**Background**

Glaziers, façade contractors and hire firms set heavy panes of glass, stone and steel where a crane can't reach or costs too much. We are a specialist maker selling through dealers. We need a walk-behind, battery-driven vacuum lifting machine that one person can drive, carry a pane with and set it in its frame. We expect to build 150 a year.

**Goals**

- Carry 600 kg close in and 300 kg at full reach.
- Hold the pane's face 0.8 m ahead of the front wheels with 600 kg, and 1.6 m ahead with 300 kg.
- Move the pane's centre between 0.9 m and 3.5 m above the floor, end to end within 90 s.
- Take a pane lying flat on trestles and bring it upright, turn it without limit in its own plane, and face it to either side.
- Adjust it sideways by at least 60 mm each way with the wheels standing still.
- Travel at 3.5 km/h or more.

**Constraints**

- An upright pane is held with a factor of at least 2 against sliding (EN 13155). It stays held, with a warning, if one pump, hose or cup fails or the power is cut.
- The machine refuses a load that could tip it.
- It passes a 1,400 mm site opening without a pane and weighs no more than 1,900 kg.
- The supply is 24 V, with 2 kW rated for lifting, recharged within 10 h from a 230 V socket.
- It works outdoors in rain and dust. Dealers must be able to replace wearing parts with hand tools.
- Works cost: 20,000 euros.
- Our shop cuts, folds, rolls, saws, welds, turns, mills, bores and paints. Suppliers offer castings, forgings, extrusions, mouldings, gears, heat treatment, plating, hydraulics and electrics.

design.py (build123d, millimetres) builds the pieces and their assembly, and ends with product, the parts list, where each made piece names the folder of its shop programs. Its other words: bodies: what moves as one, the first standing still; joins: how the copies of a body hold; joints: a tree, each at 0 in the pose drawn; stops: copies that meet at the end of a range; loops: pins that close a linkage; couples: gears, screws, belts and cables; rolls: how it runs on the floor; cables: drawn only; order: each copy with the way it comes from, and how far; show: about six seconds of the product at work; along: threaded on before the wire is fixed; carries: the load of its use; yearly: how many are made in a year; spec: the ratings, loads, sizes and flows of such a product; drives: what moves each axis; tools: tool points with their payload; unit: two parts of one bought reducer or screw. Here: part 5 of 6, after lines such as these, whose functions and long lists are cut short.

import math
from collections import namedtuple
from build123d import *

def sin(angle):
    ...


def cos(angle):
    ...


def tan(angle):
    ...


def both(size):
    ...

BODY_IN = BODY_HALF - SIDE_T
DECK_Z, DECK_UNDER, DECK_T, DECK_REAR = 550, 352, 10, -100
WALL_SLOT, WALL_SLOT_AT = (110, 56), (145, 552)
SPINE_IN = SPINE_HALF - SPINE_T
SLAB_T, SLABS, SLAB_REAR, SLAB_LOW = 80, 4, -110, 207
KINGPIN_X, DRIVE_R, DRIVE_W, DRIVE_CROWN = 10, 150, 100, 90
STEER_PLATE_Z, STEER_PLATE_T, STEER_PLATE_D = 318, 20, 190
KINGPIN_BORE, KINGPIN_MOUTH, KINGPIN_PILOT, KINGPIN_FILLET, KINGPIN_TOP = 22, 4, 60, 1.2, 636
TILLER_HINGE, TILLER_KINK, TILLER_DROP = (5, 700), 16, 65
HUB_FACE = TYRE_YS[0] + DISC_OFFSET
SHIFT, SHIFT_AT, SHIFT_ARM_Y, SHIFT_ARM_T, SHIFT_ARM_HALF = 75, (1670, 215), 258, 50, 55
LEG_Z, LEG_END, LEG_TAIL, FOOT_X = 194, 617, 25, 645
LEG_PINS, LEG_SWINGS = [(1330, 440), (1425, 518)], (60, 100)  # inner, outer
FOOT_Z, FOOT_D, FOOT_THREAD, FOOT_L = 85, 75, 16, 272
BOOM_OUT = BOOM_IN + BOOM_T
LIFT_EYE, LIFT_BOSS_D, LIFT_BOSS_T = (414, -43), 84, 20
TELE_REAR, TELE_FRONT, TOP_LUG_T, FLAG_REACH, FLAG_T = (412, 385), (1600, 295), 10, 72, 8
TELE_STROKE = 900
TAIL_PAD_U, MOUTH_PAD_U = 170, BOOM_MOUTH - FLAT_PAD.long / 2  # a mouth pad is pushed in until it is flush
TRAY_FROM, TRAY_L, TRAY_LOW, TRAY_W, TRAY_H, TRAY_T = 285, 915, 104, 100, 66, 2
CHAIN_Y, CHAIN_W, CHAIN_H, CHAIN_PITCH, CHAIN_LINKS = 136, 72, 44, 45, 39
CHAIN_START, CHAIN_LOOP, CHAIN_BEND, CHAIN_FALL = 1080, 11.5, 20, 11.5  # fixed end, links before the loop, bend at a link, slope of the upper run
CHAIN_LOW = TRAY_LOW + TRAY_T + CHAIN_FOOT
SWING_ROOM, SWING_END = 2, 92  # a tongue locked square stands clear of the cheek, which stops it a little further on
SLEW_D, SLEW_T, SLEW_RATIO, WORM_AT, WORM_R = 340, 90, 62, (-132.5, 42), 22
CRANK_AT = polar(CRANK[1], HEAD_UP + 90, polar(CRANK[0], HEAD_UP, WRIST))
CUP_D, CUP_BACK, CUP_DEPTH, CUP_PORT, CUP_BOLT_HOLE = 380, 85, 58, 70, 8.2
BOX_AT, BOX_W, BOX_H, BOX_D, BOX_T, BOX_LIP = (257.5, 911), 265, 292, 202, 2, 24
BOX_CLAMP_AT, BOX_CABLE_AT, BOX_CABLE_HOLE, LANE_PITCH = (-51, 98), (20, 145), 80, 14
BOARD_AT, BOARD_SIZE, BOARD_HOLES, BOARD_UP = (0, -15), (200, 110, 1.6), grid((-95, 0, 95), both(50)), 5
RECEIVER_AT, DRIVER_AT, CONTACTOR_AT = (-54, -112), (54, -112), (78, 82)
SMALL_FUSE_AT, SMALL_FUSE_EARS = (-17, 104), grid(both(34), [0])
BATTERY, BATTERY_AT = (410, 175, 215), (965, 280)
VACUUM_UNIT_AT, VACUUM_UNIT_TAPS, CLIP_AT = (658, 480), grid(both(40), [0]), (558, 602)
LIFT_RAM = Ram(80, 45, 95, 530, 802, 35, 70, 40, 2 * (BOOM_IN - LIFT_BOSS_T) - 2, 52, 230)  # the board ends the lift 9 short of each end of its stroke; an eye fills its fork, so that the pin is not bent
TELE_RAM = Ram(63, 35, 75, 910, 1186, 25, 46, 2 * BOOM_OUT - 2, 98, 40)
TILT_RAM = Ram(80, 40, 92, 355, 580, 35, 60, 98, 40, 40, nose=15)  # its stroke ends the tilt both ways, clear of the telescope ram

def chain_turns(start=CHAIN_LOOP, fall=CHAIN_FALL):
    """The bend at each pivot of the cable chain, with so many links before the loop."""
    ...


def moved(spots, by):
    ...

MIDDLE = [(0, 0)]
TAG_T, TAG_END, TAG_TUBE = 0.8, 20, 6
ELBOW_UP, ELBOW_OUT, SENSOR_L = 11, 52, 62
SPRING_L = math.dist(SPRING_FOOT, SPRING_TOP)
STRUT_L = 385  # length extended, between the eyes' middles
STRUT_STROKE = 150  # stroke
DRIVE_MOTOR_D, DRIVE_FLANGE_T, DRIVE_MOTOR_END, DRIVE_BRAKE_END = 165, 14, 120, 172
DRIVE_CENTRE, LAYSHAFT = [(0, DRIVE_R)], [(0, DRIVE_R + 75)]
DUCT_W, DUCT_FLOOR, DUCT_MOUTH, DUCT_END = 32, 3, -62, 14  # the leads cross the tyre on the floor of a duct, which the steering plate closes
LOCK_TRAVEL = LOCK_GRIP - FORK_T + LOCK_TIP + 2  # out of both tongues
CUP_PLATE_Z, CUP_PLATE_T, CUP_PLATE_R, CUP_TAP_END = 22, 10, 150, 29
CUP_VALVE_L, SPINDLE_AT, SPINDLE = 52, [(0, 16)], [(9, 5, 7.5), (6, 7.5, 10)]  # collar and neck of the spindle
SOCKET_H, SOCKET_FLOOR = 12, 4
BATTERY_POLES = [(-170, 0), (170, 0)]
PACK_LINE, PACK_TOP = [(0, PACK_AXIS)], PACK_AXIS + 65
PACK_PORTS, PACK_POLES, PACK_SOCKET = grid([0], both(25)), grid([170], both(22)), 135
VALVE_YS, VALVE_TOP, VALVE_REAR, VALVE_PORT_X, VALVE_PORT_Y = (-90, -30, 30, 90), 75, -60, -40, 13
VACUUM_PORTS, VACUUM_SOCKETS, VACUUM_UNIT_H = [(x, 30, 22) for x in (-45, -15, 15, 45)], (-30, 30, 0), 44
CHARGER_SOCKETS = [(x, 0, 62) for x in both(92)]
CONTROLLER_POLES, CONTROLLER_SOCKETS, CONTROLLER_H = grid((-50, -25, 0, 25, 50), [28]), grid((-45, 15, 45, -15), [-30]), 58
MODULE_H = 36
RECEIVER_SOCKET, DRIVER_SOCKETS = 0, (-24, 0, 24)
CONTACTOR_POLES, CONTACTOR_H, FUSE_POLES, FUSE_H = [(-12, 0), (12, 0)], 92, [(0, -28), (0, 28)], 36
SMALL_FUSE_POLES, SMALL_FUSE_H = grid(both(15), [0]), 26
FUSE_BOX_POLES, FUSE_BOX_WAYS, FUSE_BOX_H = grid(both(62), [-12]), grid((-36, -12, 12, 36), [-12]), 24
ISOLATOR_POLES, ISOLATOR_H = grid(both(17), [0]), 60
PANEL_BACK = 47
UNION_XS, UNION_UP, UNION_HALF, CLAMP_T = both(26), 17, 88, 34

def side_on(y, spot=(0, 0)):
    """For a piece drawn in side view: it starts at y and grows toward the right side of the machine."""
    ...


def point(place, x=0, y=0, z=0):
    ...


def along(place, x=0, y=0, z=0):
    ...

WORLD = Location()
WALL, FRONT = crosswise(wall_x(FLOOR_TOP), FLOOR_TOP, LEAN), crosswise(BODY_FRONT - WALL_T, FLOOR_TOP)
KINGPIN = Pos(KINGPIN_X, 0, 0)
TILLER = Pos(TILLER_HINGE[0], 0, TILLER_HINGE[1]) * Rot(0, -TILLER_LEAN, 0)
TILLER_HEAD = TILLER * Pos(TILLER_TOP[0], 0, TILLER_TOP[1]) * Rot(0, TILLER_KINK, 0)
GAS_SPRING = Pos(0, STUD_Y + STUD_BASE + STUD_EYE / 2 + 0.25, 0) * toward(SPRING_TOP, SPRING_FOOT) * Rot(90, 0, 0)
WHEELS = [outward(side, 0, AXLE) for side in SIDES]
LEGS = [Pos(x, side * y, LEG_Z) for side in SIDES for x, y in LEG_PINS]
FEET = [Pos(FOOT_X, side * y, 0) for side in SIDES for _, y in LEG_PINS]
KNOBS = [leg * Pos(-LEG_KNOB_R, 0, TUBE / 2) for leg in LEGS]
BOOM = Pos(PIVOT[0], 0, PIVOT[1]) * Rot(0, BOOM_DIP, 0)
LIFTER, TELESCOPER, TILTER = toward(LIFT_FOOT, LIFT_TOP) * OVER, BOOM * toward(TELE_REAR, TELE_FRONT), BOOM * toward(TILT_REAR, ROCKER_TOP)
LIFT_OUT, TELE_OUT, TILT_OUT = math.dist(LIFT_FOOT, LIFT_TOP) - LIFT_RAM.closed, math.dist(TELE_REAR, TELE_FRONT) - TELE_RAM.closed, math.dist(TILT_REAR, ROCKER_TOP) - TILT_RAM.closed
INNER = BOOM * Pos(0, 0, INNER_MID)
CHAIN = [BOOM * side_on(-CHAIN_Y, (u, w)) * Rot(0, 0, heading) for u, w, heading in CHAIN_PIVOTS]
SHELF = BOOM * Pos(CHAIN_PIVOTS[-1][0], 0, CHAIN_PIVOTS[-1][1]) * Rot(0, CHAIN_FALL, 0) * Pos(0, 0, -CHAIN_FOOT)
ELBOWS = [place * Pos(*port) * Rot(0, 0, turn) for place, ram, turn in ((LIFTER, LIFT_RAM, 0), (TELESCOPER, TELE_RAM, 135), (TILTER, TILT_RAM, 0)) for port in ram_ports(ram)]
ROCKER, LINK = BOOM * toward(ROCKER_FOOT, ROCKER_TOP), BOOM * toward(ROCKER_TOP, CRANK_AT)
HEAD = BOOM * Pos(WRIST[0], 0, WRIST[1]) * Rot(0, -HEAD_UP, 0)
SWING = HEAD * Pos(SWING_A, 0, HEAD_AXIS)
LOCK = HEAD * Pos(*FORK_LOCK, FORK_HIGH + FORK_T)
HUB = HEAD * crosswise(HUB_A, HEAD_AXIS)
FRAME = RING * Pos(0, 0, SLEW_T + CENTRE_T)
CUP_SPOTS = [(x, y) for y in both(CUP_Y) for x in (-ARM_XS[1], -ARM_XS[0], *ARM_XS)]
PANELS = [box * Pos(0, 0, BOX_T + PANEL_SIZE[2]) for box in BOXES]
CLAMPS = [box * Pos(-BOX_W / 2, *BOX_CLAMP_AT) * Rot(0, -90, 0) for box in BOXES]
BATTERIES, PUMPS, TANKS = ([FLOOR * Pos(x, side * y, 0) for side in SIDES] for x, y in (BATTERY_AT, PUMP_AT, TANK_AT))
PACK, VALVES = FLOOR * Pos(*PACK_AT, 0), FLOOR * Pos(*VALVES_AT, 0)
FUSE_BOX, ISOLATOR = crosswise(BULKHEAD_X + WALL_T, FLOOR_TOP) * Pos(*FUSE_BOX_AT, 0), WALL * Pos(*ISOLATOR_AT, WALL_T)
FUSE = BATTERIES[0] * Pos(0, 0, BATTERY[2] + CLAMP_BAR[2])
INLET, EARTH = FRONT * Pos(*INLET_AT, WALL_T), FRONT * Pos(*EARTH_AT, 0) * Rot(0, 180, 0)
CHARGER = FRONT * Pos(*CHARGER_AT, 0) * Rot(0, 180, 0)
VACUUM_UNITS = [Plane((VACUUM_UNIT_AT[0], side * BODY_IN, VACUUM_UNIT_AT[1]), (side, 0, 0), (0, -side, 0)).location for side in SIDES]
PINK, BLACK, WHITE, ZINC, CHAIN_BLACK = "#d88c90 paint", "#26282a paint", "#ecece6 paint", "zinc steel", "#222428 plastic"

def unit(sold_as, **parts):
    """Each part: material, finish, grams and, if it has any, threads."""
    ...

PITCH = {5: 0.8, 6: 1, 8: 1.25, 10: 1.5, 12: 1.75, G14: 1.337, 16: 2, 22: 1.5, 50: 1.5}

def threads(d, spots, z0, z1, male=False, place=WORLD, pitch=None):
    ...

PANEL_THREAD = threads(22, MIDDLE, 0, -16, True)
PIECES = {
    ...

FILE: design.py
    **unit("brushless traction controller 24 V 180 A with brake output and 25 A fuse", Traction_controller=("aluminium", "aluminium", 1300)),
    **unit("emergency stop button 22 mm, 50 mm head, twist release, 1 NC 10 A", Stop_button=("PA6", "red plastic", 70, PANEL_THREAD)),
    **unit("key switch, off and on, 24 V 10 A, for a 22 mm hole", Key_switch=("zinc alloy", "chrome", 60, PANEL_THREAD)),
    **unit("flashing buzzer 22 mm, LED, 6 to 30 V", Vacuum_alarm=("PC", "red plastic", 25, PANEL_THREAD)),
    **unit("mains inlet 230 V, two poles and earth, with 6 A fuse and sealing cap, for a 22 mm hole", Charging_inlet=("PA6", "black plastic", 30, PANEL_THREAD)),
    **unit("hex lock nut M22x1.5", Panel_nut=("PA6", "grey plastic", 3, threads(22, MIDDLE, 0, 5))),
    **unit("panel vacuum gauge 63 with sealed three-hole front flange, -1 to 0 bar, G1/4", Vacuum_gauge=("stainless steel", "stainless steel", 130)),
    **unit("twin pipe clamp DIN 3015, 16 mm, with bulkhead unions G1/4", Hose_clamp=("PP", "black plastic", 90, threads(6, MIDDLE, 0, 16)), Hose_union=("steel", ZINC, 240)),
    **unit("sealed lead battery 12 V 120 Ah, M8 terminals", Battery=("PP", "#404448 plastic", 35000)),
    **unit("hydraulic power pack 24 V 2 kW, 5 l/min, 180 bar, with start relay, relief valve and 6 l tank", Power_pack=("steel", BLACK, 21000)),
    **unit("hydraulic valve block, four 4/3 solenoid valves 24 V 1 A behind a proportional flow valve of 0.1 to 5 l/min, with a 115 bar port relief for the side shift", Valve_block=("aluminium", "aluminium", 9600)),
    **unit("vacuum tank 5 l, steel, on a foot", Vacuum_tank=("steel", BLACK, 3400)),
    **unit("diaphragm vacuum pump 24 V 60 W, 30 l/min", Vacuum_pump=("aluminium", "aluminium", 1900)),
    **unit("vacuum control unit 24 V: water trap, filter, check valve, latching grip and release valve, pump switch 5 A and alarm switch", Vacuum_unit=("aluminium", "aluminium", 750, threads(6, VACUUM_UNIT_TAPS, 0, 14))),
    **unit("battery charger 230 V to 24 V 18 A, double insulated, with 25 A output fuse", Charger=("aluminium", "aluminium", 2100)),
    **unit("nylon P-clip 17", Hose_clip=("PA6", "black plastic", 4)),
}


def of(name, *numbers):
    return [f"{name}-{n}" for n in numbers or [1]]


def run(name, first, last=None):
    return of(name, *(range(first, last + 1) if last else range(1, first + 1)))


def each(*names, n=1):
    return [f"{name}-{n}" for name in names]


def capped(size, *numbers):
    return of(f"{size} cap", *numbers) + of(f"{size} cap screw", *numbers)


LEG_TUBES = ["Inner leg-1", "Outer leg-1", "Inner leg-2", "Outer leg-2"]
LEG_NAMES = [f"{side} {which}" for side in ("right", "left") for which in ("inner", "outer")]
ARMS = ["Outer arm-1", "Inner arm-1", "Inner arm-2", "Outer arm-2", "Outer arm-1", "Inner arm-3", "Inner arm-4", "Outer arm-2"]
BOX_TOPS = ((1, "Stop box top-1"), (2, "Gauge box top-1"))
RAMS = ("Lift", "Telescope", "Tilt")
EYES = {"Lift ram barrel-1": of("Eye bush", 1), "Lift ram rod-1": of("Eye bush", 2, 3), "Tilt ram barrel-1": of("Eye bush", 4, 5), "Tilt ram rod-1": of("Eye bush", 6),
        "Telescope ram barrel-1": of("Small eye bush", 1, 2), "Telescope ram rod-1": of("Small eye bush", 3, 4)}
KEEPER_HOSTS = ["Pivot doubler-2", "Boom side-2", "Ram lug-2", *["Nose cheek-2"] * 3, "Fork plate-2", "Rocker plate-2", "Wrist cheek-2", "Nose cheek-2"]
CHAIN_COPIES = ["Chain fixed end-1", *[f"Chain link-{k // 2 + 1}" if k % 2 else f"Chain separator link-{k // 2}" for k in range(1, CHAIN_LINKS - 1)], "Chain moving end-1"]
ROLLING = range(1, 22)  # every link is hinged; only those that pass through the loop as the boom runs out have a joint
CHAIN_BODIES = ["boom" if k < ROLLING[0] else f"chain {k}" if k in ROLLING else "inner boom" for k in range(CHAIN_LINKS)]
BODIES = {
    "chassis": ["Floor-1"],
    "steering": each("Kingpin", "Steering plate", "Steering stop", "Key", "Yoke hub", "Kingpin nut", "Drive case", "Drive brake", "Spring stud", "Spring clip") + run("Yoke cheek", 2) + run("Tiller stop", 2)
    + each("Seal ring", "Yoke clip", "Proximity switch", "Switch nut") + run("Steering cone", 2) + run("Drive screw", 4) + of("Hinge pin", 5) + capped("Small", 5),
    "drive wheel": each("Drive rim", "Drive tyre"),
    "drive gear": each("Drive gear"),
    "drive rotor": each("Drive rotor"),
    "tiller": each("Tiller tube", "Tiller sleeve", "Tiller head", "Belly button") + each("Spring stud", "Spring clip", n=2) + run("Tiller grip", 2) + run("Throttle", 2) + run("Tiller screw", 2) + each("Tiller grommet"),
    "gas spring tube": each("Gas spring tube"),
    "gas spring rod": each("Gas spring rod"),
    "axle": each("Axle", "Shift arm", "Shift arm bolt", "Shift ram rod", "Shift rod screw", "Shift arm nut") + run("Bearing cone", 4) + run("Bearing spacer", 2) + run("Bearing shim", 2) + capped("Big", 10, 11),
    **{f"{side} wheel": each("Wheel hub", "Wheel flange", "Wheel spacer", "Hub cap", "Shaft seal", n=n) + run("Bearing cup", 2 * n - 1, 2 * n) + run("Front rim", 2 * n - 1, 2 * n) + run("Front tyre", 2 * n - 1, 2 * n)
       + run("Wheel bolt", 6 * n - 5, 6 * n) for n, side in ((1, "right"), (2, "left"))},
    **{f"{name} leg": [tube] + each("Leg sleeve", "Foot nut", "Knob nut", "Tube cap", n=n) for n, (name, tube) in enumerate(zip(LEG_NAMES, LEG_TUBES), 1)},
    **{f"{name} knob": each("Leg knob", n=n) for n, name in enumerate(LEG_NAMES, 1)},
    **{f"{name} foot": each("Foot", "Foot handle", "Handle nut", n=n) for n, name in enumerate(LEG_NAMES, 1)},
    "boom": [copy for name in ("Boom side", "Pivot doubler", "Top lug", "Collar side", "Collar flat", "Flat mouth pad", "Side mouth pad", "Flat mouth shim", "Side mouth shim", "Chain screw", "Lift boss", "Pin keeper") for copy in run(name, 2)]
    + each("Boom top", "Boom bottom", "Chain tray", "Pivot pin", "Lift pin", "Telescope rear pin", "Pin flag", "Flag screw") + run("Pad bolt", 8) + run("Flat pad bolt", 8) + run("Pad insert", 16) + run("Tray screw", 5) + run("Clip boss", 3)
    + capped("Big", 1, 2) + of("Small cap screw", 7) + each("Proximity switch", "Switch nut", n=2) + each("Proximity switch", "Switch nut", n=3) + CHAIN_COPIES[:ROLLING[0]],
    **{f"chain {k}": [CHAIN_COPIES[k]] for k in ROLLING},
    **{f"{name.lower()} barrel": each(f"{name} ram barrel") + EYES[f"{name} ram barrel-1"] + run("Hose elbow", 2 * n - 1, 2 * n) + (run("Load sensor", 2) + each("Lift stroke sensor")) * (name == "Lift") for n, name in enumerate(RAMS, 1)},
    **{f"{name.lower()} rod": each(f"{name} ram rod") + EYES[f"{name} ram rod-1"] for name in RAMS},
    "inner boom": each("Inner tube", "Chain shelf", "Telescope front pin") + run("Nose cheek", 2) + run("Flat tail pad", 2) + run("Side tail pad", 2) + run("Tail shim", 4) + run("Flat tail screw", 4) + run("Side tail screw", 4)
    + run("Shelf screw", 2) + run("Shelf bolt", 2) + run("Wrist pin", 3) + run("Big pin shim", 3) + capped("Big", 4, 5, 6) + each("Small pin shim") + capped("Small", 6) + of("Pin keeper", 4, 5, 6, 10) + CHAIN_COPIES[ROLLING.stop:],
    "rocker": run("Rocker plate", 2) + each("Lever boss", "Link pin") + run("Wrist bush", 2) + capped("Big", 8) + of("Pin keeper", 8),
    "link": run("Link plate", 2) + each("Link web") + run("Link bush", 4),
    "wrist": run("Wrist cheek", 2) + run("Fork plate", 2) + each("Lever boss", "Link pin", n=2) + of("Wrist bush", 3, 4) + each("Wrist pin", "Big pin shim", n=4) + capped("Big", 7, 9) + of("Pin keeper", 7, 9),
    "lock pin": each("Swing lock pin"),
    "hub": run("Tongue plate", 2) + each("Swing boss", "Hub plate", "Slewing housing", "Slewing motor", "Rotary union shaft") + of("Wrist bush", 5, 6) + run("Hub bolt", 8) + of("Slewing dowel", 1, 2),
    "worm": each("Slewing worm"),
    "frame": each("Slewing ring", "Centre plate", "Rotary union body") + run("Rail", 2) + run("Outer arm", 2) + run("Manifold", 2) + run("Tube cap", 5, 12) + of("Slewing dowel", 3, 4)
    + [copy for name in ("Rung", "Inner arm", "Spigot", "Rail bolt", "Manifold screw", "Union screw", "Limit plate") for copy in run(name, 4)]
    + [copy for name in ("Ring bolt", "Rung grommet", "Cup stem", "Cup spring", "Stem washer", "Stem nut", "Cup bolt", "Cup nut", "Cup plate", "Cup seal", "Cup valve", "Cup valve handle") for copy in run(name, 8)],
}


def joined(how, host, *others):
    return [[other, host, how] for group in others for other in ([group] if isinstance(group, str) else group)]


# MAG fillet welds on steel, TIG on the aluminium cover and the thin boxes. A boss that ends at a bush is welded between its plates.
# Bushes and seals are sold oversize and drawn as pressed in
JOINS = [
    *joined("weld", "Floor-1", each("Rear wall", "Front wall", "Bulkhead"), run("Side plate", 2), run("Sill", 2), run("Battery corner", 8), run("Ram lug", 2), run("Mast plate", 2), run("Spine plate", 2)),
    *joined("weld", "Floor-1", run("Chassis beam", 2), run("Hinge rib", 2), run("Mast brace", 2)),
    *joined("weld", "Rear wall-1", run("Side plate", 2), run("Mast brace", 2), run("Ram lug", 2), run("Mast plate", 2), run("Spine plate", 2)),
    *joined("weld", "Front wall-1", run("Side plate", 2), run("Nose plate", 2), run("Chassis beam", 2)),
    *joined("weld", "Bulkhead-1", run("Side plate", 2), run("Ram lug", 2), run("Chassis beam", 2), run("Mast brace", 2)),
    *joined("weld", "Steering tube-1", run("Deck plate", 2)),
    *joined("weld", "Kingpin-1", "Steering plate-1"), *joined("weld", "Steering plate-1", "Steering stop-1"),
    *joined("weld", "Yoke cheek-2", "Spring stud-1"), *joined("weld", "Tiller tube-1", "Tiller sleeve-1", "Spring stud-2"),
    *joined("weld", "Cover top-1", run("Cover rim", 2)),
    *joined("weld", "Inner tube-1", run("Nose cheek", 2)),
    *joined("weld", "Lever boss-1", run("Rocker plate", 2)), *joined("weld", "Lever boss-2", run("Wrist cheek", 2)), *joined("weld", "Link web-1", run("Link plate", 2)),
    *[join for n, top in BOX_TOPS for join in joined("weld", f"Box shell-{n}", f"Box bottom-{n}", top, f"Box frame-{n}") + joined("weld", f"Box frame-{n}", f"Box bottom-{n}", top)],
    *[join for n in (1, 2) for join in (
        *joined("weld", f"Mast plate-{n}", each("Mast back", "Mast front", "Mast boss"), f"Spine plate-{n}"),
        *joined("weld", f"Spine plate-{n}", run("Deck plate", 2), "Tail plate-1"),
        *joined("weld", f"Nose plate-{n}", "Bumper plate-1", f"Axle housing-{n}"),
        *joined("weld", f"Side plate-{n}", of("Hinge plate", n, n + 2), f"Hinge rib-{n}"), *joined("weld", f"Chassis beam-{n}", f"Hinge rib-{n}"),
        *joined("weld", f"Yoke cheek-{n}", "Yoke hub-1", run("Tiller stop", 2)),
        *joined("weld", f"Boom side-{n}", each("Boom top", "Boom bottom"), each("Pivot doubler", "Lift boss", "Top lug", "Collar side", n=n)),
        *joined("weld", f"Collar side-{n}", run("Collar flat", 2)),
        *joined("weld", f"Wrist cheek-{n}", run("Fork plate", 2)), *joined("weld", f"Tongue plate-{n}", "Swing boss-1", "Hub plate-1"),
        *joined("weld", f"Rail-{n}", "Centre plate-1", run("Rung", 4), run("Inner arm", 2 * n - 1, 2 * n)), *joined("weld", f"Outer arm-{n}", run("Spigot", 2 * n - 1, 2 * n)),
        *joined("press", f"Axle housing-{n}", f"Axle bush-{n}"), *joined("press", f"Link plate-{n}", of("Link bush", n, n + 2)),
        *joined("press", f"Lever boss-{n}", run("Wrist bush", 2 * n - 1, 2 * n)),
        *joined("weld", f"Wheel hub-{n}", f"Wheel flange-{n}"), *joined("press", f"Wheel hub-{n}", run("Bearing cup", 2 * n - 1, 2 * n), f"Shaft seal-{n}", f"Hub cap-{n}"),
        *joined("clamp", f"Hose clamp-{n}", run("Hose union", 2 * n - 1, 2 * n)), *joined("glue", "Box lid-1", f"Data plate-{n}"), *joined("glue", f"Box lid-{n}", f"Lid gasket-{n}"),
        *joined("press", f"Flat mouth pad-{n}", run("Pad insert", 4 * n - 3, 4 * n)), *joined("press", f"Side mouth pad-{n}", run("Pad insert", 4 * n + 5, 4 * n + 8)),
        *joined("press", f"Box bottom-{n}", f"Cable entry-{n}"), *joined("crimp", f"Box frame-{n}", run("Lid nut", 8 * n - 7, 8 * n)),
        *joined("rests", "Floor-1", f"Battery-{n}"))],  # a battery is also clamped down by its bar
    *[join for n, tube in enumerate(LEG_TUBES, 1) for join in joined("weld", tube, each("Leg sleeve", "Foot nut", "Knob nut", "Tube cap", n=n))],
    *[[f"Tube cap-{n}", arm, "weld"] for n, arm in enumerate(ARMS, 5)],
    *[[f"Limit plate-{n}", f"Inner arm-{n}", "glue"] for n in range(1, 5)],
    *joined("press", "Hub plate-1", of("Slewing dowel", 1, 2)), *joined("press", "Slewing ring-1", of("Slewing dowel", 3, 4)),
    *joined("press", "Mast boss-1", run("Pivot bush", 2)), *joined("press", "Swing boss-1", of("Wrist bush", 5, 6)),
    *joined("press", "Steering tube-1", run("Steering cup", 2), run("Steering seal", 2)), *joined("press", "Axle-1", run("Bearing cone", 4)),
    *[join for eye, bushes in EYES.items() for join in joined("press", eye, bushes)],
    *[[f"Pin keeper-{n}", host, "weld"] for n, host in enumerate(KEEPER_HOSTS, 1)], *joined("weld", "Boom side-1", of("Clip boss", 1, 3)), *joined("weld", "Collar side-1", "Clip boss-2"),
    *joined("rests", "Inner counterweight-4", "Remote control-1"),
]

UP, DOWN, AHEAD, BACK, LEFT, RIGHT = [0, 0, 1], [0, 0, -1], [1, 0, 0], [-1, 0, 0], [0, 1, 0], [0, -1, 0]
OUT = {1: RIGHT, 2: LEFT}
BOOM_WAY, BOOM_UP, HEAD_WAY, HEAD_UPWARD = along(BOOM, x=1), along(BOOM, z=1), along(HEAD, x=1), along(HEAD, z=1)


def joint(name, kind, on, moves, place, axis, span=None, **more):
    return {"name": name, "type": kind, "on": on, "moves": moves, "at": point(place), "axis": axis, **({"range": list(span)} if span else {}), **more}


def ram_joints(name, on, place, ram, out):
    return [joint(f"{name} ram swing", "hinge", on, f"{name} barrel", place, RIGHT),
            joint(f"{name} ram stroke", "slide", f"{name} barrel", f"{name} rod", place, along(place, x=1), (round(-out, 2), round(ram.stroke - out, 2)))]


LIFT_RANGE, TILT_RANGE, FOOT_TURNS = (-11, 66), (-116, 14), (-22.5, FOOT_Z / PITCH[FOOT_THREAD])  # a foot's range ends on the floor; its screw goes 30 further, for uneven ground
KNOB_LIFT, KNOB_OFF = 9 * 360, 21 * 360  # nine turns lift the collar out of the hinge plate; after twenty the knob comes off
# The cups' 6 mm of float, the valve handles, the tiller's and the boxes' controls and the outer arms' three bolted places move too, and have no joint
JOINTS = [
    joint("steer", "hinge", "chassis", "steering", KINGPIN * Pos(0, 0, DECK_Z), UP, (-90, 90)),
    joint("travel", "hinge", "steering", "drive wheel", KINGPIN * Pos(0, 0, DRIVE_R), LEFT),
    joint("travel gear", "hinge", "steering", "drive gear", KINGPIN * side_on(80, LAYSHAFT[0]), LEFT),

    joint("travel motor", "hinge", "steering", "drive rotor", KINGPIN * Pos(0, 0, DRIVE_R), LEFT),
    joint("tiller", "hinge", "steering", "tiller", TILLER, RIGHT, (0, TILLER_DROP), holds_by=each("Gas spring tube", "Gas spring rod")),
    joint("gas spring swing", "hinge", "tiller", "gas spring tube", GAS_SPRING, RIGHT),
    joint("gas spring stroke", "slide", "gas spring tube", "gas spring rod", GAS_SPRING, along(GAS_SPRING, x=1), (round(STRUT_L - STRUT_STROKE - SPRING_L, 2), round(STRUT_L - SPRING_L, 2))),
    joint("side shift", "slide", "chassis", "axle", WHEELS[0], LEFT, both(SHIFT)),
    joint("right wheel", "hinge", "axle", "right wheel", WHEELS[0] * Pos(0, 0, HUB_FACE), LEFT),
    joint("left wheel", "hinge", "axle", "left wheel", WHEELS[1] * Pos(0, 0, HUB_FACE), LEFT),
    *[joint(f"{name} knob", "screw", f"{name} leg", f"{name} knob", knob, UP, (0, KNOB_OFF), pitch=PITCH[10], comes_out=True) for name, knob in zip(LEG_NAMES, KNOBS)],
    *[joint(f"{name} leg", "hinge", "chassis", f"{name} leg", LEGS[k], UP if k < 2 else DOWN, (0, LEG_SWINGS[k % 2]), holds_by=[f"Leg knob-{k + 1}", f"Hinge plate-{3 + k // 2}"],
            after={f"{name} knob": KNOB_LIFT, **({} if k % 2 else {f"{LEG_NAMES[k + 1]} knob": KNOB_LIFT, f"{LEG_NAMES[k + 1]} leg": LEG_SWINGS[1]})}) for k, name in enumerate(LEG_NAMES)],
    *[joint(f"{name} foot", "screw", f"{name} leg", f"{name} foot", foot * Pos(0, 0, LEG_Z), DOWN, [360 * turns for turns in FOOT_TURNS], pitch=PITCH[FOOT_THREAD]) for name, foot in zip(LEG_NAMES, FEET)],
    joint("lift", "hinge", "chassis", "boom", BOOM, RIGHT, LIFT_RANGE),
    *ram_joints("lift", "chassis", LIFTER, LIFT_RAM, LIFT_OUT),
    joint("telescope", "slide", "boom", "inner boom", INNER * Pos(MOUTH_PAD_U, 0, 0), BOOM_WAY, (0, TELE_STROKE)),
    *ram_joints("telescope", "boom", TELESCOPER, TELE_RAM, TELE_OUT),
    *[joint(f"chain {k}", "hinge", CHAIN_BODIES[k - 1], CHAIN_BODIES[k], CHAIN[k], LEFT, (-turn - 3 * (k > ROLLING[0]), 35 - turn), limp=True) for k, turn in enumerate(chain_turns()) if k in ROLLING],
    joint("tilt", "hinge", "inner boom", "wrist", HEAD, RIGHT, TILT_RANGE),
    joint("rocker", "hinge", "inner boom", "rocker", ROCKER, RIGHT),
    joint("link", "hinge", "rocker", "link", LINK, RIGHT),
    *ram_joints("tilt", "inner boom", TILTER, TILT_RAM, TILT_OUT),
    joint("swing lock", "slide", "wrist", "lock pin", LOCK, HEAD_UPWARD, (0, LOCK_TRAVEL), comes_out=True),
    joint("swing", "hinge", "wrist", "hub", SWING, HEAD_UPWARD, both(SWING_END), after={"swing lock": LOCK_TRAVEL}, holds_by=["Swing lock pin-1", "Tongue plate-2"]),
    joint("rotate", "hinge", "hub", "frame", HUB * Pos(0, 0, SLEW_T / 2), HEAD_WAY),
    joint("worm", "hinge", "hub", "worm", HUB * Pos(WORM_AT[0], 0, WORM_AT[1]), HEAD_UPWARD),
]
LOOPS = [{"between": between, "at": point(place), "axis": RIGHT} for between, place in (
    (["lift rod", "boom"], BOOM * side_on(0, LIFT_EYE)), (["telescope rod", "inner boom"], BOOM * side_on(0, TELE_FRONT)), (["tilt rod", "rocker"], LINK),
    (["link", "wrist"], BOOM * side_on(0, CRANK_AT)), (["gas spring rod", "steering"], GAS_SPRING * Pos(SPRING_L, 0, 0)), ([f"chain {ROLLING[-1]}", "inner boom"], CHAIN[ROLLING.stop]))]


def put(copies, way=None, travel=300, **more):
    step = {"put": [copies] if isinstance(copies, str) else copies, **more}
    return {**step, "from": way, "travel": travel} if way else step


def group(name, *steps):
    return {"group": name, "steps": list(steps)}


def against(way):
    return [-v for v in way]


def pin_steps(pin, size, n, way=LEFT, reach=40, shim=None):
    shims = [put(f"{size} pin shim-{shim}", against(way), reach)] if shim else []
    return [put(pin, way, 250), *shims, put(f"{size} cap-{n}", against(way), reach), put(f"{size} cap screw-{n}", against(way), reach)]


def from_sides(*names, travel=300):
    return [put(f"{name}-{n}", OUT[n], travel) for name in names for n in (1, 2)]


def halves(name, count, travel=40):
    return [put(run(name, count // 2), RIGHT, travel), put(run(name, count // 2 + 1, count), LEFT, travel)]


def ram_steps(n, *more, built_in=()):
    name, place = f"{RAMS[n - 1]} ram", (LIFTER, TELESCOPER, TILTER)[n - 1]
    parts = each(f"{name} barrel", f"{name} rod")
    bushes = [put(bush, way, 50) for part in parts for bush, way in zip(EYES[part], (along(place, y=1), along(place, y=-1)))]
    return [group(name, put([*parts, *built_in]), *bushes, put(run("Hose elbow", 2 * n - 1, 2 * n), along(place, z=1), 30), *more)]


def bearing(kind, n, way):
    return put(each(f"{kind} cup", f"{kind} cone", n=n), way, 80)


def keepers(*numbers, way=LEFT):
    return put(of("Pin keeper", *numbers), way, 10)


FRAME_X, FRAME_Y = along(FRAME, x=1), along(FRAME, y=1)
PAD_WAYS = (BOOM_UP, against(BOOM_UP), RIGHT, LEFT)
SLID_IN = each("Inner tube") + of("Pin keeper", 4, 5, 6, 10) + [copy for name, count in (("Nose cheek", 2), ("Flat tail pad", 2), ("Side tail pad", 2), ("Tail shim", 4), ("Flat tail screw", 4), ("Side tail screw", 4))
                                                                 for copy in run(name, count)]


def tail_pad_steps(k):
    """On one face of the inner tube."""
    kind, n, way = ("Flat", "Side")[k // 2], k % 2 + 1, PAD_WAYS[k]
    return [put(f"Tail shim-{k + 1}", way, 40), put(f"{kind} tail pad-{n}", way, 40), put(run(f"{kind} tail screw", 2 * n - 1, 2 * n), way, 40)]


def mouth_pad_steps(k):
    """With the inner boom drawn out a little, pad and shim are pushed into the mouth until they are flush, and bolted."""
    kind, n, way = ("Flat", "Side")[k // 2], k % 2 + 1, PAD_WAYS[k]
    out = {copy: [150 * v for v in BOOM_WAY] for copy in SLID_IN}
    return [group(f"mouth pad {k + 1}", put(f"{kind} mouth pad-{n}"), put(run("Pad insert", 4 * k + 1, 4 * k + 4), against(way), 30)),
            *[put(piece, path=[[110 * v for v in BOOM_WAY], [60 * v for v in way]], aside=out) for piece in (f"@mouth pad {k + 1}", f"{kind} mouth shim-{n}")],
            put(run(("Flat pad bolt", "Pad bolt")[k // 2], 4 * n - 3, 4 * n), way, 40)]


ORDER = [
    # the chassis is welded, painted and bushed
    put("Floor-1"), put(run("Battery corner", 8), UP, 30), put("Rear wall-1", UP), put("Bulkhead-1", UP), put(run("Ram lug", 2), UP, 700), keepers(3), put(run("Mast brace", 2), UP, 700), put("Front wall-1", UP),
    put(run("Chassis beam", 2), UP, 400), put(run("Hinge rib", 2), UP, 400),
    group("mast", put("Mast plate-2"), put("Mast back-1", RIGHT), put("Mast front-1", RIGHT), put("Mast plate-1", RIGHT), put("Mast boss-1", RIGHT)), put("@mast", BACK, 400),
    put("Spine plate-2", LEFT, 500), put("Deck plate-1", RIGHT), put("Deck plate-2", RIGHT), put("Steering tube-1", UP), put("Tail plate-1", BACK), put("Spine plate-1", RIGHT, 500),
    *from_sides("Side plate"), put(run("Sill", 2), BACK, 700),
    put(run("Nose plate", 2), AHEAD), put("Bumper plate-1", AHEAD), *from_sides("Axle housing"), put(of("Hinge plate", 1, 3), RIGHT), put(of("Hinge plate", 2, 4), LEFT),
    put("Pivot bush-1", LEFT, 40), put("Pivot bush-2", RIGHT, 40), *from_sides("Axle bush", travel=80), put(run("Wall grommet", 2), along(WALL, z=-1), 40), put("Front grommet-1", BACK, 40),
    # steering, drive wheel and tiller
    bearing("Steering", 1, DOWN), put("Steering seal-1", DOWN, 30),
    group("drive", put("Steering plate-1"), put("Kingpin-1", UP, 60), put("Steering stop-1", UP, 60), put(each("Drive case", "Drive rotor", "Drive gear", "Drive brake", "Drive rim", "Drive tyre"), DOWN, 60), put(run("Drive screw", 4), UP, 50)),
    put("@drive", DOWN, 520), put(each("Steering cup", "Steering cone", n=2), UP, 130), put("Steering seal-2", UP, 100), put("Seal ring-1", UP, 100), put("Kingpin nut-1", UP, 100), put("Key-1", AHEAD, 30),
    group("yoke", put("Yoke hub-1"), *from_sides("Yoke cheek"), put(run("Tiller stop", 2), RIGHT, 120), put("Spring stud-1", LEFT, 60)), put("@yoke", UP, 120),
    put("Yoke clip-1", path=[[0, 0, 16], [120, 0, 0]]),
    group("tiller", put("Tiller tube-1"), put("Tiller sleeve-1", RIGHT, 80), put("Spring stud-2", LEFT, 40), put("Tiller grommet-1", along(TILLER, x=1), 20),
          put(each("Tiller head", "Belly button") + run("Tiller grip", 2) + run("Throttle", 2), along(TILLER_HEAD, z=1), 100), put(run("Tiller screw", 2), LEFT, 30)),
    put("@tiller", along(TILLER, z=1), 160), *pin_steps("Hinge pin-5", "Small", 5), put(each("Gas spring tube", "Gas spring rod"), LEFT, 40), put(run("Spring clip", 2), BACK, 20),
    put("Proximity switch-1", LEFT, 40), put("Switch nut-1", LEFT, 40),
    # front axle
    put(each("Shift ram barrel", "Shift ram rod"), DOWN, 200), put(run("Shift ram bolt", 4), RIGHT, 50), put("Axle-1", RIGHT, 700), put("Shift arm-1", RIGHT), put("Shift arm bolt-1", UP, 150),
    put("Shift arm nut-1", DOWN, 40), put("Shift rod screw-1", RIGHT, 90),
    *[step for n in (1, 2) for step in (
        group(f"hub {n}", put(f"Wheel hub-{n}"), put(f"Wheel flange-{n}", against(OUT[n]), 60), bearing("Bearing", 2 * n - 1, against(OUT[n])), put(f"Bearing spacer-{n}", OUT[n], 150),
              put(f"Bearing shim-{n}", OUT[n], 60), bearing("Bearing", 2 * n, OUT[n]), put(f"Shaft seal-{n}", against(OUT[n]), 30)), put(f"@hub {n}", OUT[n], 200),
        put(f"Big cap-{n + 9}", OUT[n], 60), put(f"Big cap screw-{n + 9}", OUT[n], 60), put(f"Hub cap-{n}", OUT[n], 40), put(each("Front rim", "Front tyre", n=2 * n - 1), OUT[n]), put(f"Wheel spacer-{n}", OUT[n]),
        put(each("Front rim", "Front tyre", n=2 * n), OUT[n]), put(run("Wheel bolt", 6 * n - 5, 6 * n), OUT[n], 200))],
    # counterweights and stabilisers
    put(run("Tie rod", 2), RIGHT, 850), *[put(f"Inner counterweight-{n}", OUT[2 - n % 2], 400) for n in range(1, 2 * SLABS - 1)], *from_sides("Counterweight"),
    *[step for n in (1, 2) for step in (put(of("Big cap", 10 + 2 * n, 11 + 2 * n), OUT[n], 40), put(run("Tie rod screw", 2 * n - 1, 2 * n), OUT[n], 70))],
    *[step for n, tube in enumerate(LEG_TUBES, 1) for step in (
        group(f"leg {n}", put(tube), put(each("Leg sleeve", "Foot nut", "Knob nut", n=n), UP, 80), put(f"Tube cap-{n}", BACK, 20), put(f"Foot-{n}", DOWN), put(f"Handle nut-{n}", UP, 40), put(f"Foot handle-{n}", UP, 30)),
        put(f"@leg {n}", OUT[(n + 1) // 2]), put(f"Hinge pin-{n}", DOWN, 100), put(f"Small cap-{n}", UP, 30), put(f"Small cap screw-{n}", UP, 40), put(f"Leg knob-{n}", UP, 40))],
    # into the body
    put("Isolator-1", along(WALL, z=1), 70), put("Panel nut-5", along(WALL, z=-1), 60),
    *ram_steps(1, put(run("Load sensor", 2), RIGHT, 30), built_in=each("Lift stroke sensor")), put("@Lift ram", UP, 600), *pin_steps("Ram foot pin-1", "Big", 3, reach=250),
    put(run("Vacuum tank", 2) + run("Vacuum pump", 2) + run("Battery", 2) + each("Valve block", "Power pack"), UP, 700), put("Fuse box-1", AHEAD, 40), put(of("Fuse screw", 3, 4), AHEAD, 30),
    put(run("Floor screw", 12) + run("Unit screw", 8) + run("Battery rod", 4), UP, 700), put(run("Battery bar", 2), UP, 500), put(run("Battery nut", 4) + each("Main fuse"), UP, 500), put(run("Fuse screw", 2), UP, 500),
    put("Charger-1", UP, 400), put(run("Unit screw", 9, 12), BACK, 30), put(run("Vacuum unit", 2), UP, 400), *halves("Vacuum unit screw", 4), put(run("Hose clip", 2), UP, 200),
    put("Clip screw-1", LEFT, 30), put("Clip screw-2", RIGHT, 30), put("Charging inlet-1", AHEAD, 60), put("Panel nut-4", BACK, 60), put("Earth tag-1", BACK, 30), put("Earth screw-1", BACK, 30),
    # the boxes
    *[step for n, top in BOX_TOPS for step in (
        group(f"box {n}", put(f"Box shell-{n}"), put(f"Box bottom-{n}", DOWN, 30), put(top, UP, 30), put(f"Box frame-{n}", OUT[n], 30), put(run("Lid nut", 8 * n - 7, 8 * n), OUT[n], 30), put(f"Cable entry-{n}", DOWN, 30),
              put([f"Hose clamp-{n}", *run("Hose union", 2 * n - 1, 2 * n)], BACK, 60),
              put(f"Clamp screw-{n}", path=[[40, 0, 0], [0, 200 * OUT[n][1], 0]])), put(f"@box {n}", OUT[n]))],
    group("controls", put("Control panel-1"), put(run("Board spacer", 6) + each("Receiver", "Slewing driver", "Contactor", "Slewing fuse"), RIGHT, 40), put("Control board-1", RIGHT, 120), put(run("Board screw", 6) + run("Panel screw", 8), RIGHT, 120)),
    group("traction", put("Traction panel-1"), put("Traction controller-1", LEFT, 40), put(run("Panel screw", 9, 12), LEFT, 100)),
    put("@controls", RIGHT), put("@traction", LEFT), *halves("Box screw", 8, 300), put(each("Stop button", "Key switch", "Vacuum alarm", "Aerial") + run("Vacuum gauge", 2), UP, 80),
    put(run("Gauge screw", 6), UP, 30), put("Panel nut-1", path=[[0, 0, -50], [0, -200, 0]]), put(of("Panel nut", 2, 3) + each("Aerial nut"), path=[[0, 0, -50], [0, 200, 0]]), put(run("Gauge nut", 6), path=[[0, 0, -70], [-20, 0, 0], [0, 200, 0]]),
    # the boom is built on the bench and hoisted on
    group("boom", put("Boom side-2"), put("Boom top-1", RIGHT), put("Boom bottom-1", RIGHT), put("Boom side-1", RIGHT), *from_sides("Pivot doubler", "Top lug", travel=40),
          put(run("Lift boss", 2), against(BOOM_UP), 120), keepers(1, 2),
          put("Collar flat-1", BOOM_UP, 40), put("Collar flat-2", against(BOOM_UP), 40), *from_sides("Collar side", travel=40), put(run("Clip boss", 3), RIGHT, 20),
          group("inner boom", put("Inner tube-1"), *from_sides("Nose cheek", travel=40), keepers(4, 5, 6, 10), *[step for k in range(4) for step in tail_pad_steps(k)]),
          put("@inner boom", BOOM_WAY, 1400), *[step for k in range(4) for step in mouth_pad_steps(k)], put(run("Proximity switch", 2, 3), LEFT, 40), put(run("Switch nut", 2, 3), LEFT, 40),
          *ram_steps(2), put("@Telescope ram", BOOM_UP), put("Telescope rear pin-1", LEFT, 250), put("Pin flag-1", RIGHT, 30), put(["Small cap screw-7", "Flag screw-1"], RIGHT, 40),
          *pin_steps("Telescope front pin-1", "Small", 6, shim=1), put("Chain tray-1", RIGHT, 40), put(run("Tray screw", 5), RIGHT, 30),
          put("Chain shelf-1", RIGHT, 40), put(run("Shelf bolt", 2), RIGHT, 30), put(CHAIN_COPIES, BOOM_UP, 400), put(run("Chain screw", 2), against(BOOM_UP), 30), put(run("Shelf screw", 2), along(SHELF, z=-1), 30)),
    put("@boom", UP, 400), *pin_steps("Pivot pin-1", "Big", 1), *pin_steps("Lift pin-1", "Big", 2),
    # tilt linkage and wrist
    *ram_steps(3), put("@Tilt ram", BOOM_UP), *pin_steps("Wrist pin-1", "Big", 4, shim=1),
    group("rocker", put("Lever boss-1"), *from_sides("Rocker plate", travel=60), keepers(8), put("Wrist bush-1", LEFT, 40), put("Wrist bush-2", RIGHT, 40)), put("@rocker", BOOM_WAY, 500), *pin_steps("Wrist pin-2", "Big", 5, shim=2),
    group("link", put("Link web-1"), *from_sides("Link plate", travel=40), put(of("Link bush", 1, 3), RIGHT, 30), put(of("Link bush", 2, 4), LEFT, 30)), put("@link", BOOM_UP, 400), *pin_steps("Link pin-1", "Big", 8),
    group("wrist", put("Lever boss-2"), *from_sides("Wrist cheek", travel=60), put(run("Fork plate", 2), HEAD_WAY), keepers(9), keepers(7, way=HEAD_UPWARD), put("Wrist bush-3", LEFT, 40), put("Wrist bush-4", RIGHT, 40)),
    put("@wrist", HEAD_WAY, 400), *pin_steps("Wrist pin-3", "Big", 6, shim=3), *pin_steps("Link pin-2", "Big", 9),
    group("hub", put("Swing boss-1"), put("Tongue plate-1", against(HEAD_UPWARD), 40), put("Tongue plate-2", HEAD_UPWARD, 40), put("Hub plate-1", HEAD_WAY, 40), put("Wrist bush-5", against(HEAD_UPWARD), 40),
          put("Wrist bush-6", HEAD_UPWARD, 40), put(of("Slewing dowel", 1, 2), HEAD_WAY, 30), put(each("Slewing housing", "Slewing ring", "Slewing worm", "Slewing motor"), HEAD_WAY, 40),
          put(run("Hub bolt", 8), against(HEAD_WAY), 50), put(of("Slewing dowel", 3, 4), HEAD_WAY, 30)),
    put("@hub", HEAD_WAY), *pin_steps("Wrist pin-4", "Big", 7, HEAD_UPWARD, shim=4), put("Swing lock pin-1", HEAD_UPWARD, 160),
    # frame and cups
    group("ladder", put("Rail-1"), put(run("Rung", 4), FRAME_Y, 40), put("Rail-2", FRAME_Y, 40), put(run("Inner arm", 4), HEAD_WAY, 80), put("Centre plate-1", against(HEAD_WAY), 40),
          put(of("Tube cap", 6, 7), against(FRAME_Y), 20), put(of("Tube cap", 10, 11), FRAME_Y, 20)),
    put("@ladder", HEAD_WAY, 100), put(run("Ring bolt", 8) + run("Manifold", 2), HEAD_WAY, 100), put(run("Manifold screw", 4), HEAD_WAY, 100),
    put(each("Rotary union body", "Rotary union shaft"), HEAD_WAY, 200), put(run("Union screw", 4), HEAD_WAY, 100),
    put(run("Rung grommet", 4), FRAME_X, 20), put(run("Rung grommet", 5, 8), against(FRAME_X), 20),
    *[step for n, way in ((1, against(FRAME_X)), (2, FRAME_X)) for step in (
        group(f"outer arm {n}", put(f"Outer arm-{n}"), put(run("Spigot", 2 * n - 1, 2 * n), against(way), 40), put(f"Tube cap-{2 + 3 * n}", against(FRAME_Y), 20), put(f"Tube cap-{6 + 3 * n}", FRAME_Y, 20)),
        put(f"@outer arm {n}", way, 350))],
    put(run("Rail bolt", 4), FRAME_Y, 40),
    *[step for n in range(1, 9) for step in (
        group(f"cup {n}", put(f"Cup stem-{n}"), put(f"Stem washer-{n}", HEAD_WAY, 40), put(f"Stem nut-{n}", HEAD_WAY, 40), put(each("Cup plate", "Cup seal", n=n), HEAD_WAY, 40),
              put(each("Cup valve", "Cup valve handle", n=n), against(HEAD_WAY), 60), put(f"Cup spring-{n}", against(HEAD_WAY), 100)),
        put(f"@cup {n}", HEAD_WAY, 160))],
    put(run("Cup bolt", 8), against(FRAME_X), 90), put(run("Cup nut", 8), FRAME_X, 20),
    # the covers close
    put("Bonnet-1", UP, 250), *halves("Bonnet screw", 4),
    group("cover", put("Cover top-1"), *from_sides("Cover rim", travel=60)), put("@cover", path=[[80, 0, 25], [0, 0, 60], [350, 0, 0], [0, -1000, 0]]), *halves("Cover screw", 8),
    *[step for n in (1, 2) for step in (group(f"lid {n}", put(f"Box lid-{n}"), put(f"Lid gasket-{n}", against(OUT[n]), 20)), put(f"@lid {n}", OUT[n], 40))], *halves("Lid screw", 16), put(run("Data plate", 2), RIGHT, 20), put(run("Limit plate", 4), against(HEAD_WAY), 20), put("Remote control-1", UP, 100),
]


# ================================================================ Cables and hoses
def lead(d, finish, *legs, bend=4):
    """Each leg is a body, a place and corners in that place; corners are rounded to bend diameters, or as far as there is room. Between two bodies it hangs free."""
    bodies, spots = zip(*[(body, Vector(point(place, *corner))) for body, place, *corners in legs for corner in corners])
    spans = [b - a for a, b in zip(spots, spots[1:])]
    ways = [span.normalized() for span in spans]
    turns = [0, *[a.get_angle(b) for a, b in zip(ways, ways[1:])], 0]
    wish = [bend * d * tan(turn / 2) for turn in turns]
    room = [min(1, span.length / max(a + b, 1e-9)) for span, a, b in zip(spans, wish, wish[1:])]
    through = [(bodies[0], spots[0], ways[0])]
    for k in range(1, len(spans)):
        back, before, after = wish[k] * min(room[k - 1:k + 1]), ways[k - 1], ways[k]
        crown = spots[k] + (after - before) * (back / (2 + 2 * cos(turns[k] / 2)))
        through += [(bodies[k], spots[k] - before * back, before)] * (spans[k - 1].length > 2.2 * back > 2 and bodies[k - 1] == bodies[k])
        through += [(bodies[k], crown, (before + after).normalized())]
        through += [(bodies[k], spots[k] + after * back, after)] * (spans[k].length > 2.2 * back > 2 and bodies[k + 1] == bodies[k])
    through.append((bodies[-1], spots[-1], ways[-1]))
    return {"d": d, "finish": finish, "through": [[body, [round(v, 2) for v in spot], [round(v, 4) for v in way]] for body, spot, way in through]}


def fixed(*corners):
    return "chassis", WORLD, *corners


def hose(*legs, bend=7.5):
    """EN 857 2SC DN6, bent no tighter than its R75."""
    return lead(12, HOSE, *legs, bend=bend)


def plug(place, x, y, z, out=45):
    """Straight out of a port or pole that faces +z."""
    return "chassis", place, (x, y, z), (x, y, z + out)


def jack(place, x, y, z, out=45):
    """Straight out of a keyed socket that stands on z."""
    return plug(place, x, y, z + SOCKET_FLOOR, out + SOCKET_H - SOCKET_FLOOR)


def backward(*legs):
    return [(body, place, *corners[::-1]) for body, place, *corners in legs[::-1]]


def slot(side, across, up, ahead=70, behind=-20):
    """From the body out through a slot of the rear wall."""
    y, z = side * WALL_SLOT_AT[0] + across, WALL_SLOT_AT[1] + up
    return "chassis", WALL, (y, z, ahead), (y, z, behind)


def grommet(side, column, row, low=700, high=810):
    """Up through the cable entry in the bottom of a box."""
    x, y = BOX_AT[0] + BOX_CABLE_AT[0] + LANE_PITCH * column, side * (SPINE_IN + BOX_CABLE_AT[1] + LANE_PITCH * row)
    return fixed((x, y, low), (x, y, high))


def across_mast(column, row, x):
    """Out of the control box, behind the mast and up into the traction box."""
    return [*backward(grommet(-1, column, row)), fixed((x, -110, 700), (x, 110, 700)), grommet(1, column, row)]


def at_board(name, out=60, aside=0):
    x, y = BOARD_PLUGS[name]
    return plug(PANELS[0] * Pos(*BOARD_AT, BOARD_UP + BOARD_SIZE[2]), x + aside, y, 0, out)


def in_box(side, *corners):
    return "chassis", PANELS[side > 0], *corners


def pole(side, end, offset=0, out=50):
    return plug(BATTERIES[side > 0], BATTERY_POLES[end][0] + offset, 0, BATTERY[2] + 10, out)


def pivot_loop(side, inward, outward_by):
    """The slack round the boom's pivot."""
    y = side * (BOOM_OUT + 36 + outward_by)
    return ("chassis", BOOM, (-112 + inward / 2, y, -135)), ("boom", BOOM, (-106 + inward, y, 95 - inward), (40, y, 165 - inward))


BUNDLE_END, TRAY_WALL_Y, TRAY_END = (TRAY_FROM - 45, -112, 140), -BOOM_OUT - 13, TRAY_FROM + TRAY_L - 6
SOFT_LANES, OIL_LANES = (-25, -15.2, -5.5), (8, 22.5)  # each line has a fifth of its diameter free
COUPLING_L = 60


def beside_chain(level):
    """Out of the bundle and into the tray, between the boom and the chain."""
    return "boom", BOOM, (*BUNDLE_END[:2], (BUNDLE_END[2] + level) / 2), (TRAY_FROM + 60, TRAY_WALL_Y, level)


def in_chain(lane):
    links = [(CHAIN_BODIES[k], CHAIN[k], (CHAIN_PITCH / 2, 0, lane)) for k in range(CHAIN_LINKS) if ROLLING[0] <= k <= ROLLING.stop or k in (0, CHAIN_LINKS - 1)]
    return *links, ("inner boom", CHAIN[-1], (40, 0, lane))


def along_boom(n):
    """A cable or air line runs the length of the tray, turns back over the pipes and goes through the chain."""
    level, out, y = 141 + 10 * n, TRAY_WALL_Y - 58, -CHAIN_Y - SOFT_LANES[n]
    return beside_chain(level), ("boom", BOOM, (TRAY_END, TRAY_WALL_Y, level), (TRAY_END, out, level), (TRAY_END - 44, out, level), (CHAIN_START + 12, y, CHAIN_LOW)), *in_chain(SOFT_LANES[n])


def tilt_line(n):
    """Hose round the pivot; steel pipe along the tray and round into the chain; hose through the chain, and on to the ram."""
    level, y, turn = 114 + 13 * n, -CHAIN_Y - OIL_LANES[1 - n], TRAY_END - 14 * n
    pipe_start, pipe_end = ("boom", BOOM, (TRAY_FROM + 150, TRAY_WALL_Y, level)), ("boom", BOOM, (CHAIN_START + COUPLING_L / 2, y, CHAIN_LOW))
    return [hose(union(-1, n, 1, 40), *pivot_loop(-1, -3, 13 * n - 6), beside_chain(level), pipe_start),
            lead(8, ZINC, pipe_start, ("boom", BOOM, (turn, TRAY_WALL_Y, level), (turn, y, CHAIN_LOW)), pipe_end, bend=3.2),
            hose(pipe_end, *in_chain(OIL_LANES[1 - n]), ("inner boom", CHAIN[-1], (150, 0, OIL_LANES[1 - n])), tilt_loop(6.5 - 13 * n), ("inner boom", BOOM, (1480, 36 * n - 18, 560)), elbow(4 + n, "tilt barrel", 70), bend=10),
            lead(14, ZINC, ("inner boom", CHAIN[-1], *[(60 + along_by, 0, OIL_LANES[1 - n]) for along_by in (0, COUPLING_L)]))]


def tilt_loop(out):
    return "inner boom", BOOM, (2000, -118 - out, 150), (2175, -118 - out, 330), (2040, -96 - out, 475)


def telescope_arch(out):
    return "boom", BOOM, (400 + out, 118 + out, 160), (406 + out, 124 + out, 470)


def under_wrist(dy=0, dz=0):
    return [("inner boom", BOOM, (1550, -135 + dy, 180 + dz), (1790, -122 + dy, -10 + dz), (2020, -110 + dy, -70 + dz)), ("wrist", HEAD, (150, -100 + dy, -90 + dz))]


def up_the_mast(y):
    return fixed((190, y - 45, 630), (105, y, 680), (105, y, 985))


def cup_line(n, *legs):
    """The last coil and the way into the valve of cup n."""
    x, y = CUP_SPOTS[n]
    sx, sy, mouth = math.copysign(1, x), math.copysign(1, y), CUP_BACK + CUP_PLATE_Z - CUP_VALVE_L
    port = x - sx * CUP_PORT
    return lead(8, CLEAR_TUBE, *legs, ("frame", FRAME, *[(port - sx * (15 + 38 * sin(90 * k)), sy * (235 + 5 * k), 15 + 38 * cos(90 * k)) for k in range(1, 15)], (port, y, -23), (port, y, mouth)))


HOSE, RED, BLUE, GREY, CLEAR_TUBE = "#202022 rubber", "red rubber", "blue plastic", "grey rubber", "#e4e6e4 plastic"
BOARD_PLUGS = {"supply": (-80, 42), "key": (-63, 42), "stop": (-46, 42), "receiver": (-22, 42), "contactor": (12, 42), "traction": (28, 42), "load": (46, 42), "boom": (64, 42), "alarm": (80, 42),
               "valves": (-52, -41), "pump": (-11, -41), "slewing": (14, -41), "vacuum B": (42, -41), "vacuum A": (72, -41)}
FUSE_IN, FUSE_OUT, CONTACTOR_IN, CONTACTOR_OUT = *FUSE_POLES, *moved(CONTACTOR_POLES, CONTACTOR_AT)
DRIVER_PLUGS = [jack(PANELS[0] * Pos(*DRIVER_AT, 0), x, 0, MODULE_H) for x in DRIVER_SOCKETS]
CONTROLLER_STUDS = [plug(PANELS[1], x, y, CONTROLLER_H + 10, 65) for x, y in CONTROLLER_POLES]
CONTROLLER_PLUGS = [jack(PANELS[1], x, y, CONTROLLER_H, 95) for x, y in CONTROLLER_SOCKETS]
FUSE_BOX_PLUS, FUSE_BOX_MINUS = (plug(FUSE_BOX, x, y, FUSE_BOX_H + SOCKET_H, 60) for x, y in FUSE_BOX_POLES)
FUSE_BOX_PLUGS = [jack(FUSE_BOX, x, y, FUSE_BOX_H, 35) for x, y in FUSE_BOX_WAYS]
SLEWING_FUSE = PANELS[0] * Pos(*SMALL_FUSE_AT, 0)
KINGPIN_LANES, DUCT_LANES = [(-3.4, -3.4), (3.4, -3.4), (-3.4, 3.4), (3.4, 3.4)], [(-10.5, -6.8), (10.5, 6.8), (-3.4, -3.4), (3.4, 3.4)]  # side by side in the duct, and at the foot of the bore
DUCT_Z = STEER_PLATE_Z - DRIVE_FLANGE_T + DUCT_FLOOR + 4


def valve_port(section, n, out):
    return plug(VALVES, VALVE_PORT_X, VALVE_YS[section] + both(VALVE_PORT_Y)[n], VALVE_TOP, out)


def elbow(n, body, out=50):
    return body, ELBOWS[n], (ELBOW_OUT + out, 0, ELBOW_UP), (ELBOW_OUT, 0, ELBOW_UP)


def union(side, n, up, out):
    x, y, z = point(CLAMPS[side > 0], UNION_XS[n], 0, UNION_UP)
    return fixed((x, y, z + up * UNION_HALF), (x, y, z + up * (UNION_HALF + out)))


def vacuum_port(side, n, out):
    x, y, z = VACUUM_PORTS[n if side > 0 else 3 - n]
    return "chassis", VACUUM_UNITS[side > 0], (x, y, z), (x, y + out, z)


def through_clip(side, up):
    return fixed((CLIP_AT[0] + 20, side * (BODY_IN - 11), CLIP_AT[1] + 22 + up), (CLIP_AT[0] - 60, side * (BODY_IN - 11), CLIP_AT[1] + 22 + up))


# Rails; every thin lead has its fuse where it leaves the heavy one, and the isolator in the minus lead cuts all but the charger.
#   B+ 24 V, 200 A: two 12 V 120 Ah batteries in series, through the main fuse beside the plus pole.
#   Drive 24 V, 200 A: B+ behind the contactor, whose coil is fed through key switch, stop button and the remote's stop relay in series.
#     The board enables either the traction controller or the pump, never both.
#   Fuse box, beside the plus pole and ahead of the main fuse: vacuum A 5 A, vacuum B 5 A, board 7.5 A, charger 25 A (it gives 18).
#   Board 24 V, behind the key: 1 A for receiver, sensors and the 5 V regulator; 5 A, behind both stops, for all coils.
#   Alarm 9 to 24 V, 0.04 A: from either vacuum unit, or from the board's 9 V cell when both have failed. Without the key it sounds only through the latch contact of a unit that grips,
#     so parking takes nothing from the cell; at key-on the board measures the cell, and under 7.5 V it beeps and refuses a new grip.
#   Mains 230 V, 6 A: the fused inlet feeds only the charger; its earth goes to a screw of its own on a bare spot of the front wall.
# Loads and inputs
#   Drive motor, 60 A and 180 A peak, its brake and Hall sensors: traction controller, three 10 mm2 leads and a 7-core cable through the kingpin.
#   Tiller head (throttle, belly button, horn) and tiller switch: traction controller, an 8-core and a 3-core cable. At both ends of the tiller's swing it cuts the drive and drops the brake.
#   Pump motor, 130 A peak: drive rail by 35 mm2 leads; its start relay hangs on the board's pump plug.
#   Eight valve coils, 1 A each and one at a time, and the flow valve, 1.2 A pulsed: the board's valves plug, 12-core cable.
#     A button's second step gives the axis its full speed, its first step a tenth of that or 2 mm/s, for setting the pane; both are ramped.
#   Lift ram: a load sensor on each side of the piston and the stroke sensor, 4 to 20 mA each, share the board's load plug; two 2-core cables and a 3-core one. The two boom switches share a plug of their own, with a 3-core cable each.
#     End of travel: the board slows the lift and ends it at -11 and 66 degrees, 811 and 1321 between the pins, so the piston never meets an end of the barrel.
#     Load: the piston side's pressure less 0.684 of the rod side's, so the pilot pressure of lowering does not count. Its limit is 1.15 times the rated load at each angle:
#       lift, degrees                          -11     6    26    46    66
#       bar, boom in (600 kg)                  133   123   118   112   102
#       bar, boom over 200 out (300 kg)        113   105   100    94    82
#     From 60 degrees up, while the second boom switch still sees the tube (455 out), the limit is that of 600 kg: 122 bar at 60 degrees, 117 at 66.
#       With more than the 300 kg row allows, the board then bars lowering below 60 degrees until the first switch sees the tube again.
#     Above it, or with a sensor's lead broken, the alarm sounds and the board bars lift up and telescope out. Setting down stays free at creep speed: telescope in, tilt, and lowering;
#     only with the boom out and over 120 bar, 0.7 of the tipping load, must the telescope run in before it lowers. A broken lead of a boom switch counts as boom out.
#     With no power at all, the screw on the lift ram's valves lowers the boom by hand.
#   Slewing motor, 20 A peak, and its brake: slewing driver on the drive rail behind its 30 A fuse, 4-core cable through the chain; the board gives direction and speed.
#   Vacuum pumps, 2.5 A each: each is run by its own unit's switch from its own fuse, whatever key, stop or board do.
#   Grip and release coils, alarm switches and the valves' latch contacts: the board's vacuum plugs, an 8-core cable to each unit. Release also needs the remote's two-button relay.
#   Stop button, key switch, contactor coil, alarm and radio receiver: a plug each on the board, which sends the battery's voltage to the remote.
#   The board's plugs differ in series or poles wherever their pins differ, so no lead fits a header where it would do harm.
#   Aerial, outside on the left box: 50 ohm coax to the receiver.
POWER = [
    lead(11, HOSE, pole(-1, 1), *backward(pole(1, 1))),
    lead(11, RED, pole(-1, 0, 5, 85), *backward(plug(FUSE, *FUSE_IN, FUSE_H, 51))),
    lead(11, RED, plug(FUSE, *FUSE_OUT, FUSE_H, 205), slot(-1, -12, 12), grommet(-1, -1, 0, 705), in_box(-1, (CONTACTOR_IN[0] - 5, 20, 139)), *backward(plug(PANELS[0], *CONTACTOR_IN, CONTACTOR_H, 47))),
    lead(11, RED, plug(PACK, *PACK_POLES[0], PACK_TOP + 12, 215), fixed((800, -150, 660)), slot(-1, 2, 12), grommet(-1, 0, 0, 705), in_box(-1, (CONTACTOR_OUT[0], 0, 139)),
         *backward(plug(PANELS[0], CONTACTOR_OUT[0], CONTACTOR_OUT[1] - 4, CONTACTOR_H, 47))),
    lead(11, HOSE, pole(1, 0, -5, 200), *backward(plug(ISOLATOR, *ISOLATOR_POLES[1], ISOLATOR_H, 110))),
    lead(11, HOSE, plug(ISOLATOR, ISOLATOR_POLES[0][0], -4, ISOLATOR_H, 110), fixed((900, 200, 560)), *backward(plug(PACK, *PACK_POLES[1], PACK_TOP + 12, 130))),
    lead(11, HOSE, plug(ISOLATOR, ISOLATOR_POLES[0][0], 4, ISOLATOR_H, 60), slot(1, 10, 12, 135), grommet(1, -1, 0, 705), *backward(CONTROLLER_STUDS[0])),
    lead(9, RED, plug(PANELS[0], CONTACTOR_OUT[0], CONTACTOR_OUT[1] + 4, CONTACTOR_H, 70), in_box(-1, (CONTACTOR_OUT[0], 0, 162)), *across_mast(1, 1, 150), *backward(CONTROLLER_STUDS[4])),
    lead(8, RED, pole(-1, 0, -5, 70), fixed((850, -245, 453)), *backward(FUSE_BOX_PLUS)),
    lead(8, HOSE, FUSE_BOX_MINUS, *backward(plug(PACK, PACK_POLES[1][0] - 4, PACK_POLES[1][1], PACK_TOP + 12, 66))),
    lead(6, RED, jack(CHARGER, *CHARGER_SOCKETS[1], 95), fixed((1250, -120, 440), (900, -113, 420)), *backward(FUSE_BOX_PLUGS[2])),

    lead(6, HOSE, jack(CHARGER, *CHARGER_SOCKETS[1], 95), fixed((1250, 220, 480)), *backward(pole(1, 0, 5, 100))),
    lead(7, HOSE, FUSE_BOX_PLUGS[1], fixed((809, -110, 600), (690, -100, 700)), slot(-1, 38, 10), grommet(-1, -2, 0, 705), *backward(at_board("supply", 125))),
    *[lead(6, HOSE, FUSE_BOX_PLUGS[way], fixed((809, side * 150, 520), (VACUUM_UNIT_AT[0], side * 240, 520)), *backward(jack(VACUUM_UNITS[side > 0], VACUUM_SOCKETS[2], 0, VACUUM_UNIT_H, 15))) for side, way in ((-1, 0), (1, 3))],
    lead(6, RED, plug(PANELS[0], CONTACTOR_OUT[0] + 4, CONTACTOR_OUT[1], CONTACTOR_H, 25), *backward(plug(SLEWING_FUSE, *SMALL_FUSE_POLES[1], SMALL_FUSE_H, 88))),
    lead(6, RED, plug(SLEWING_FUSE, *SMALL_FUSE_POLES[0], SMALL_FUSE_H, 70), *backward(DRIVER_PLUGS[1])),
    lead(6, HOSE, jack(PANELS[0] * Pos(*DRIVER_AT, 0), DRIVER_SOCKETS[1] - 6, 0, MODULE_H, 60), *across_mast(0, 1, 117), *backward(plug(PANELS[1], CONTROLLER_POLES[0][0] + 4, CONTROLLER_POLES[0][1], CONTROLLER_H + 10, 85))),
    lead(3.5, "#9ab820 plastic", ("chassis", INLET, (7, 0, -PANEL_BACK), (7, 0, -75), (38, 0, -75)), ("chassis", EARTH, (52, 0, TAG_TUBE / 2), (TAG_END, 0, TAG_TUBE / 2))),
    lead(7, HOSE, ("chassis", INLET, (0, 0, -PANEL_BACK), (0, 0, -120)), *backward(jack(CHARGER, *CHARGER_SOCKETS[0], 38))),
    *[lead(6.5, HOSE, ("steering", KINGPIN, (lane_x, -88, DRIVE_R + 104), (lane_x, -88, DUCT_Z), (lane_x, -35, DUCT_Z), (foot_x, dy, DUCT_Z), (dx, dy, KINGPIN_TOP + 20 - dx), (60, dy, KINGPIN_TOP + 20 - dx)),
           fixed((125, 50 + 3 * dy, 650 - dx), (200, 190 + 3 * dy, 660)), grommet(1, *lane, 670), *backward(end), bend=3.2)
      for (dx, dy), (lane_x, foot_x), lane, end in zip(KINGPIN_LANES, DUCT_LANES, ((-1, -1), (0, -2), (0, -1), (1, -1)), [*CONTROLLER_STUDS[1:4], CONTROLLER_PLUGS[1]])],
    lead(5, "#c8962c plastic", ("steering", KINGPIN, (-28, -100, DRIVE_R + 92), (-58, -100, DRIVE_R + 92), (-58, -145, DRIVE_R + 92), (-40, -145, DRIVE_R + 50)), bend=3.2),  # to the brake
]
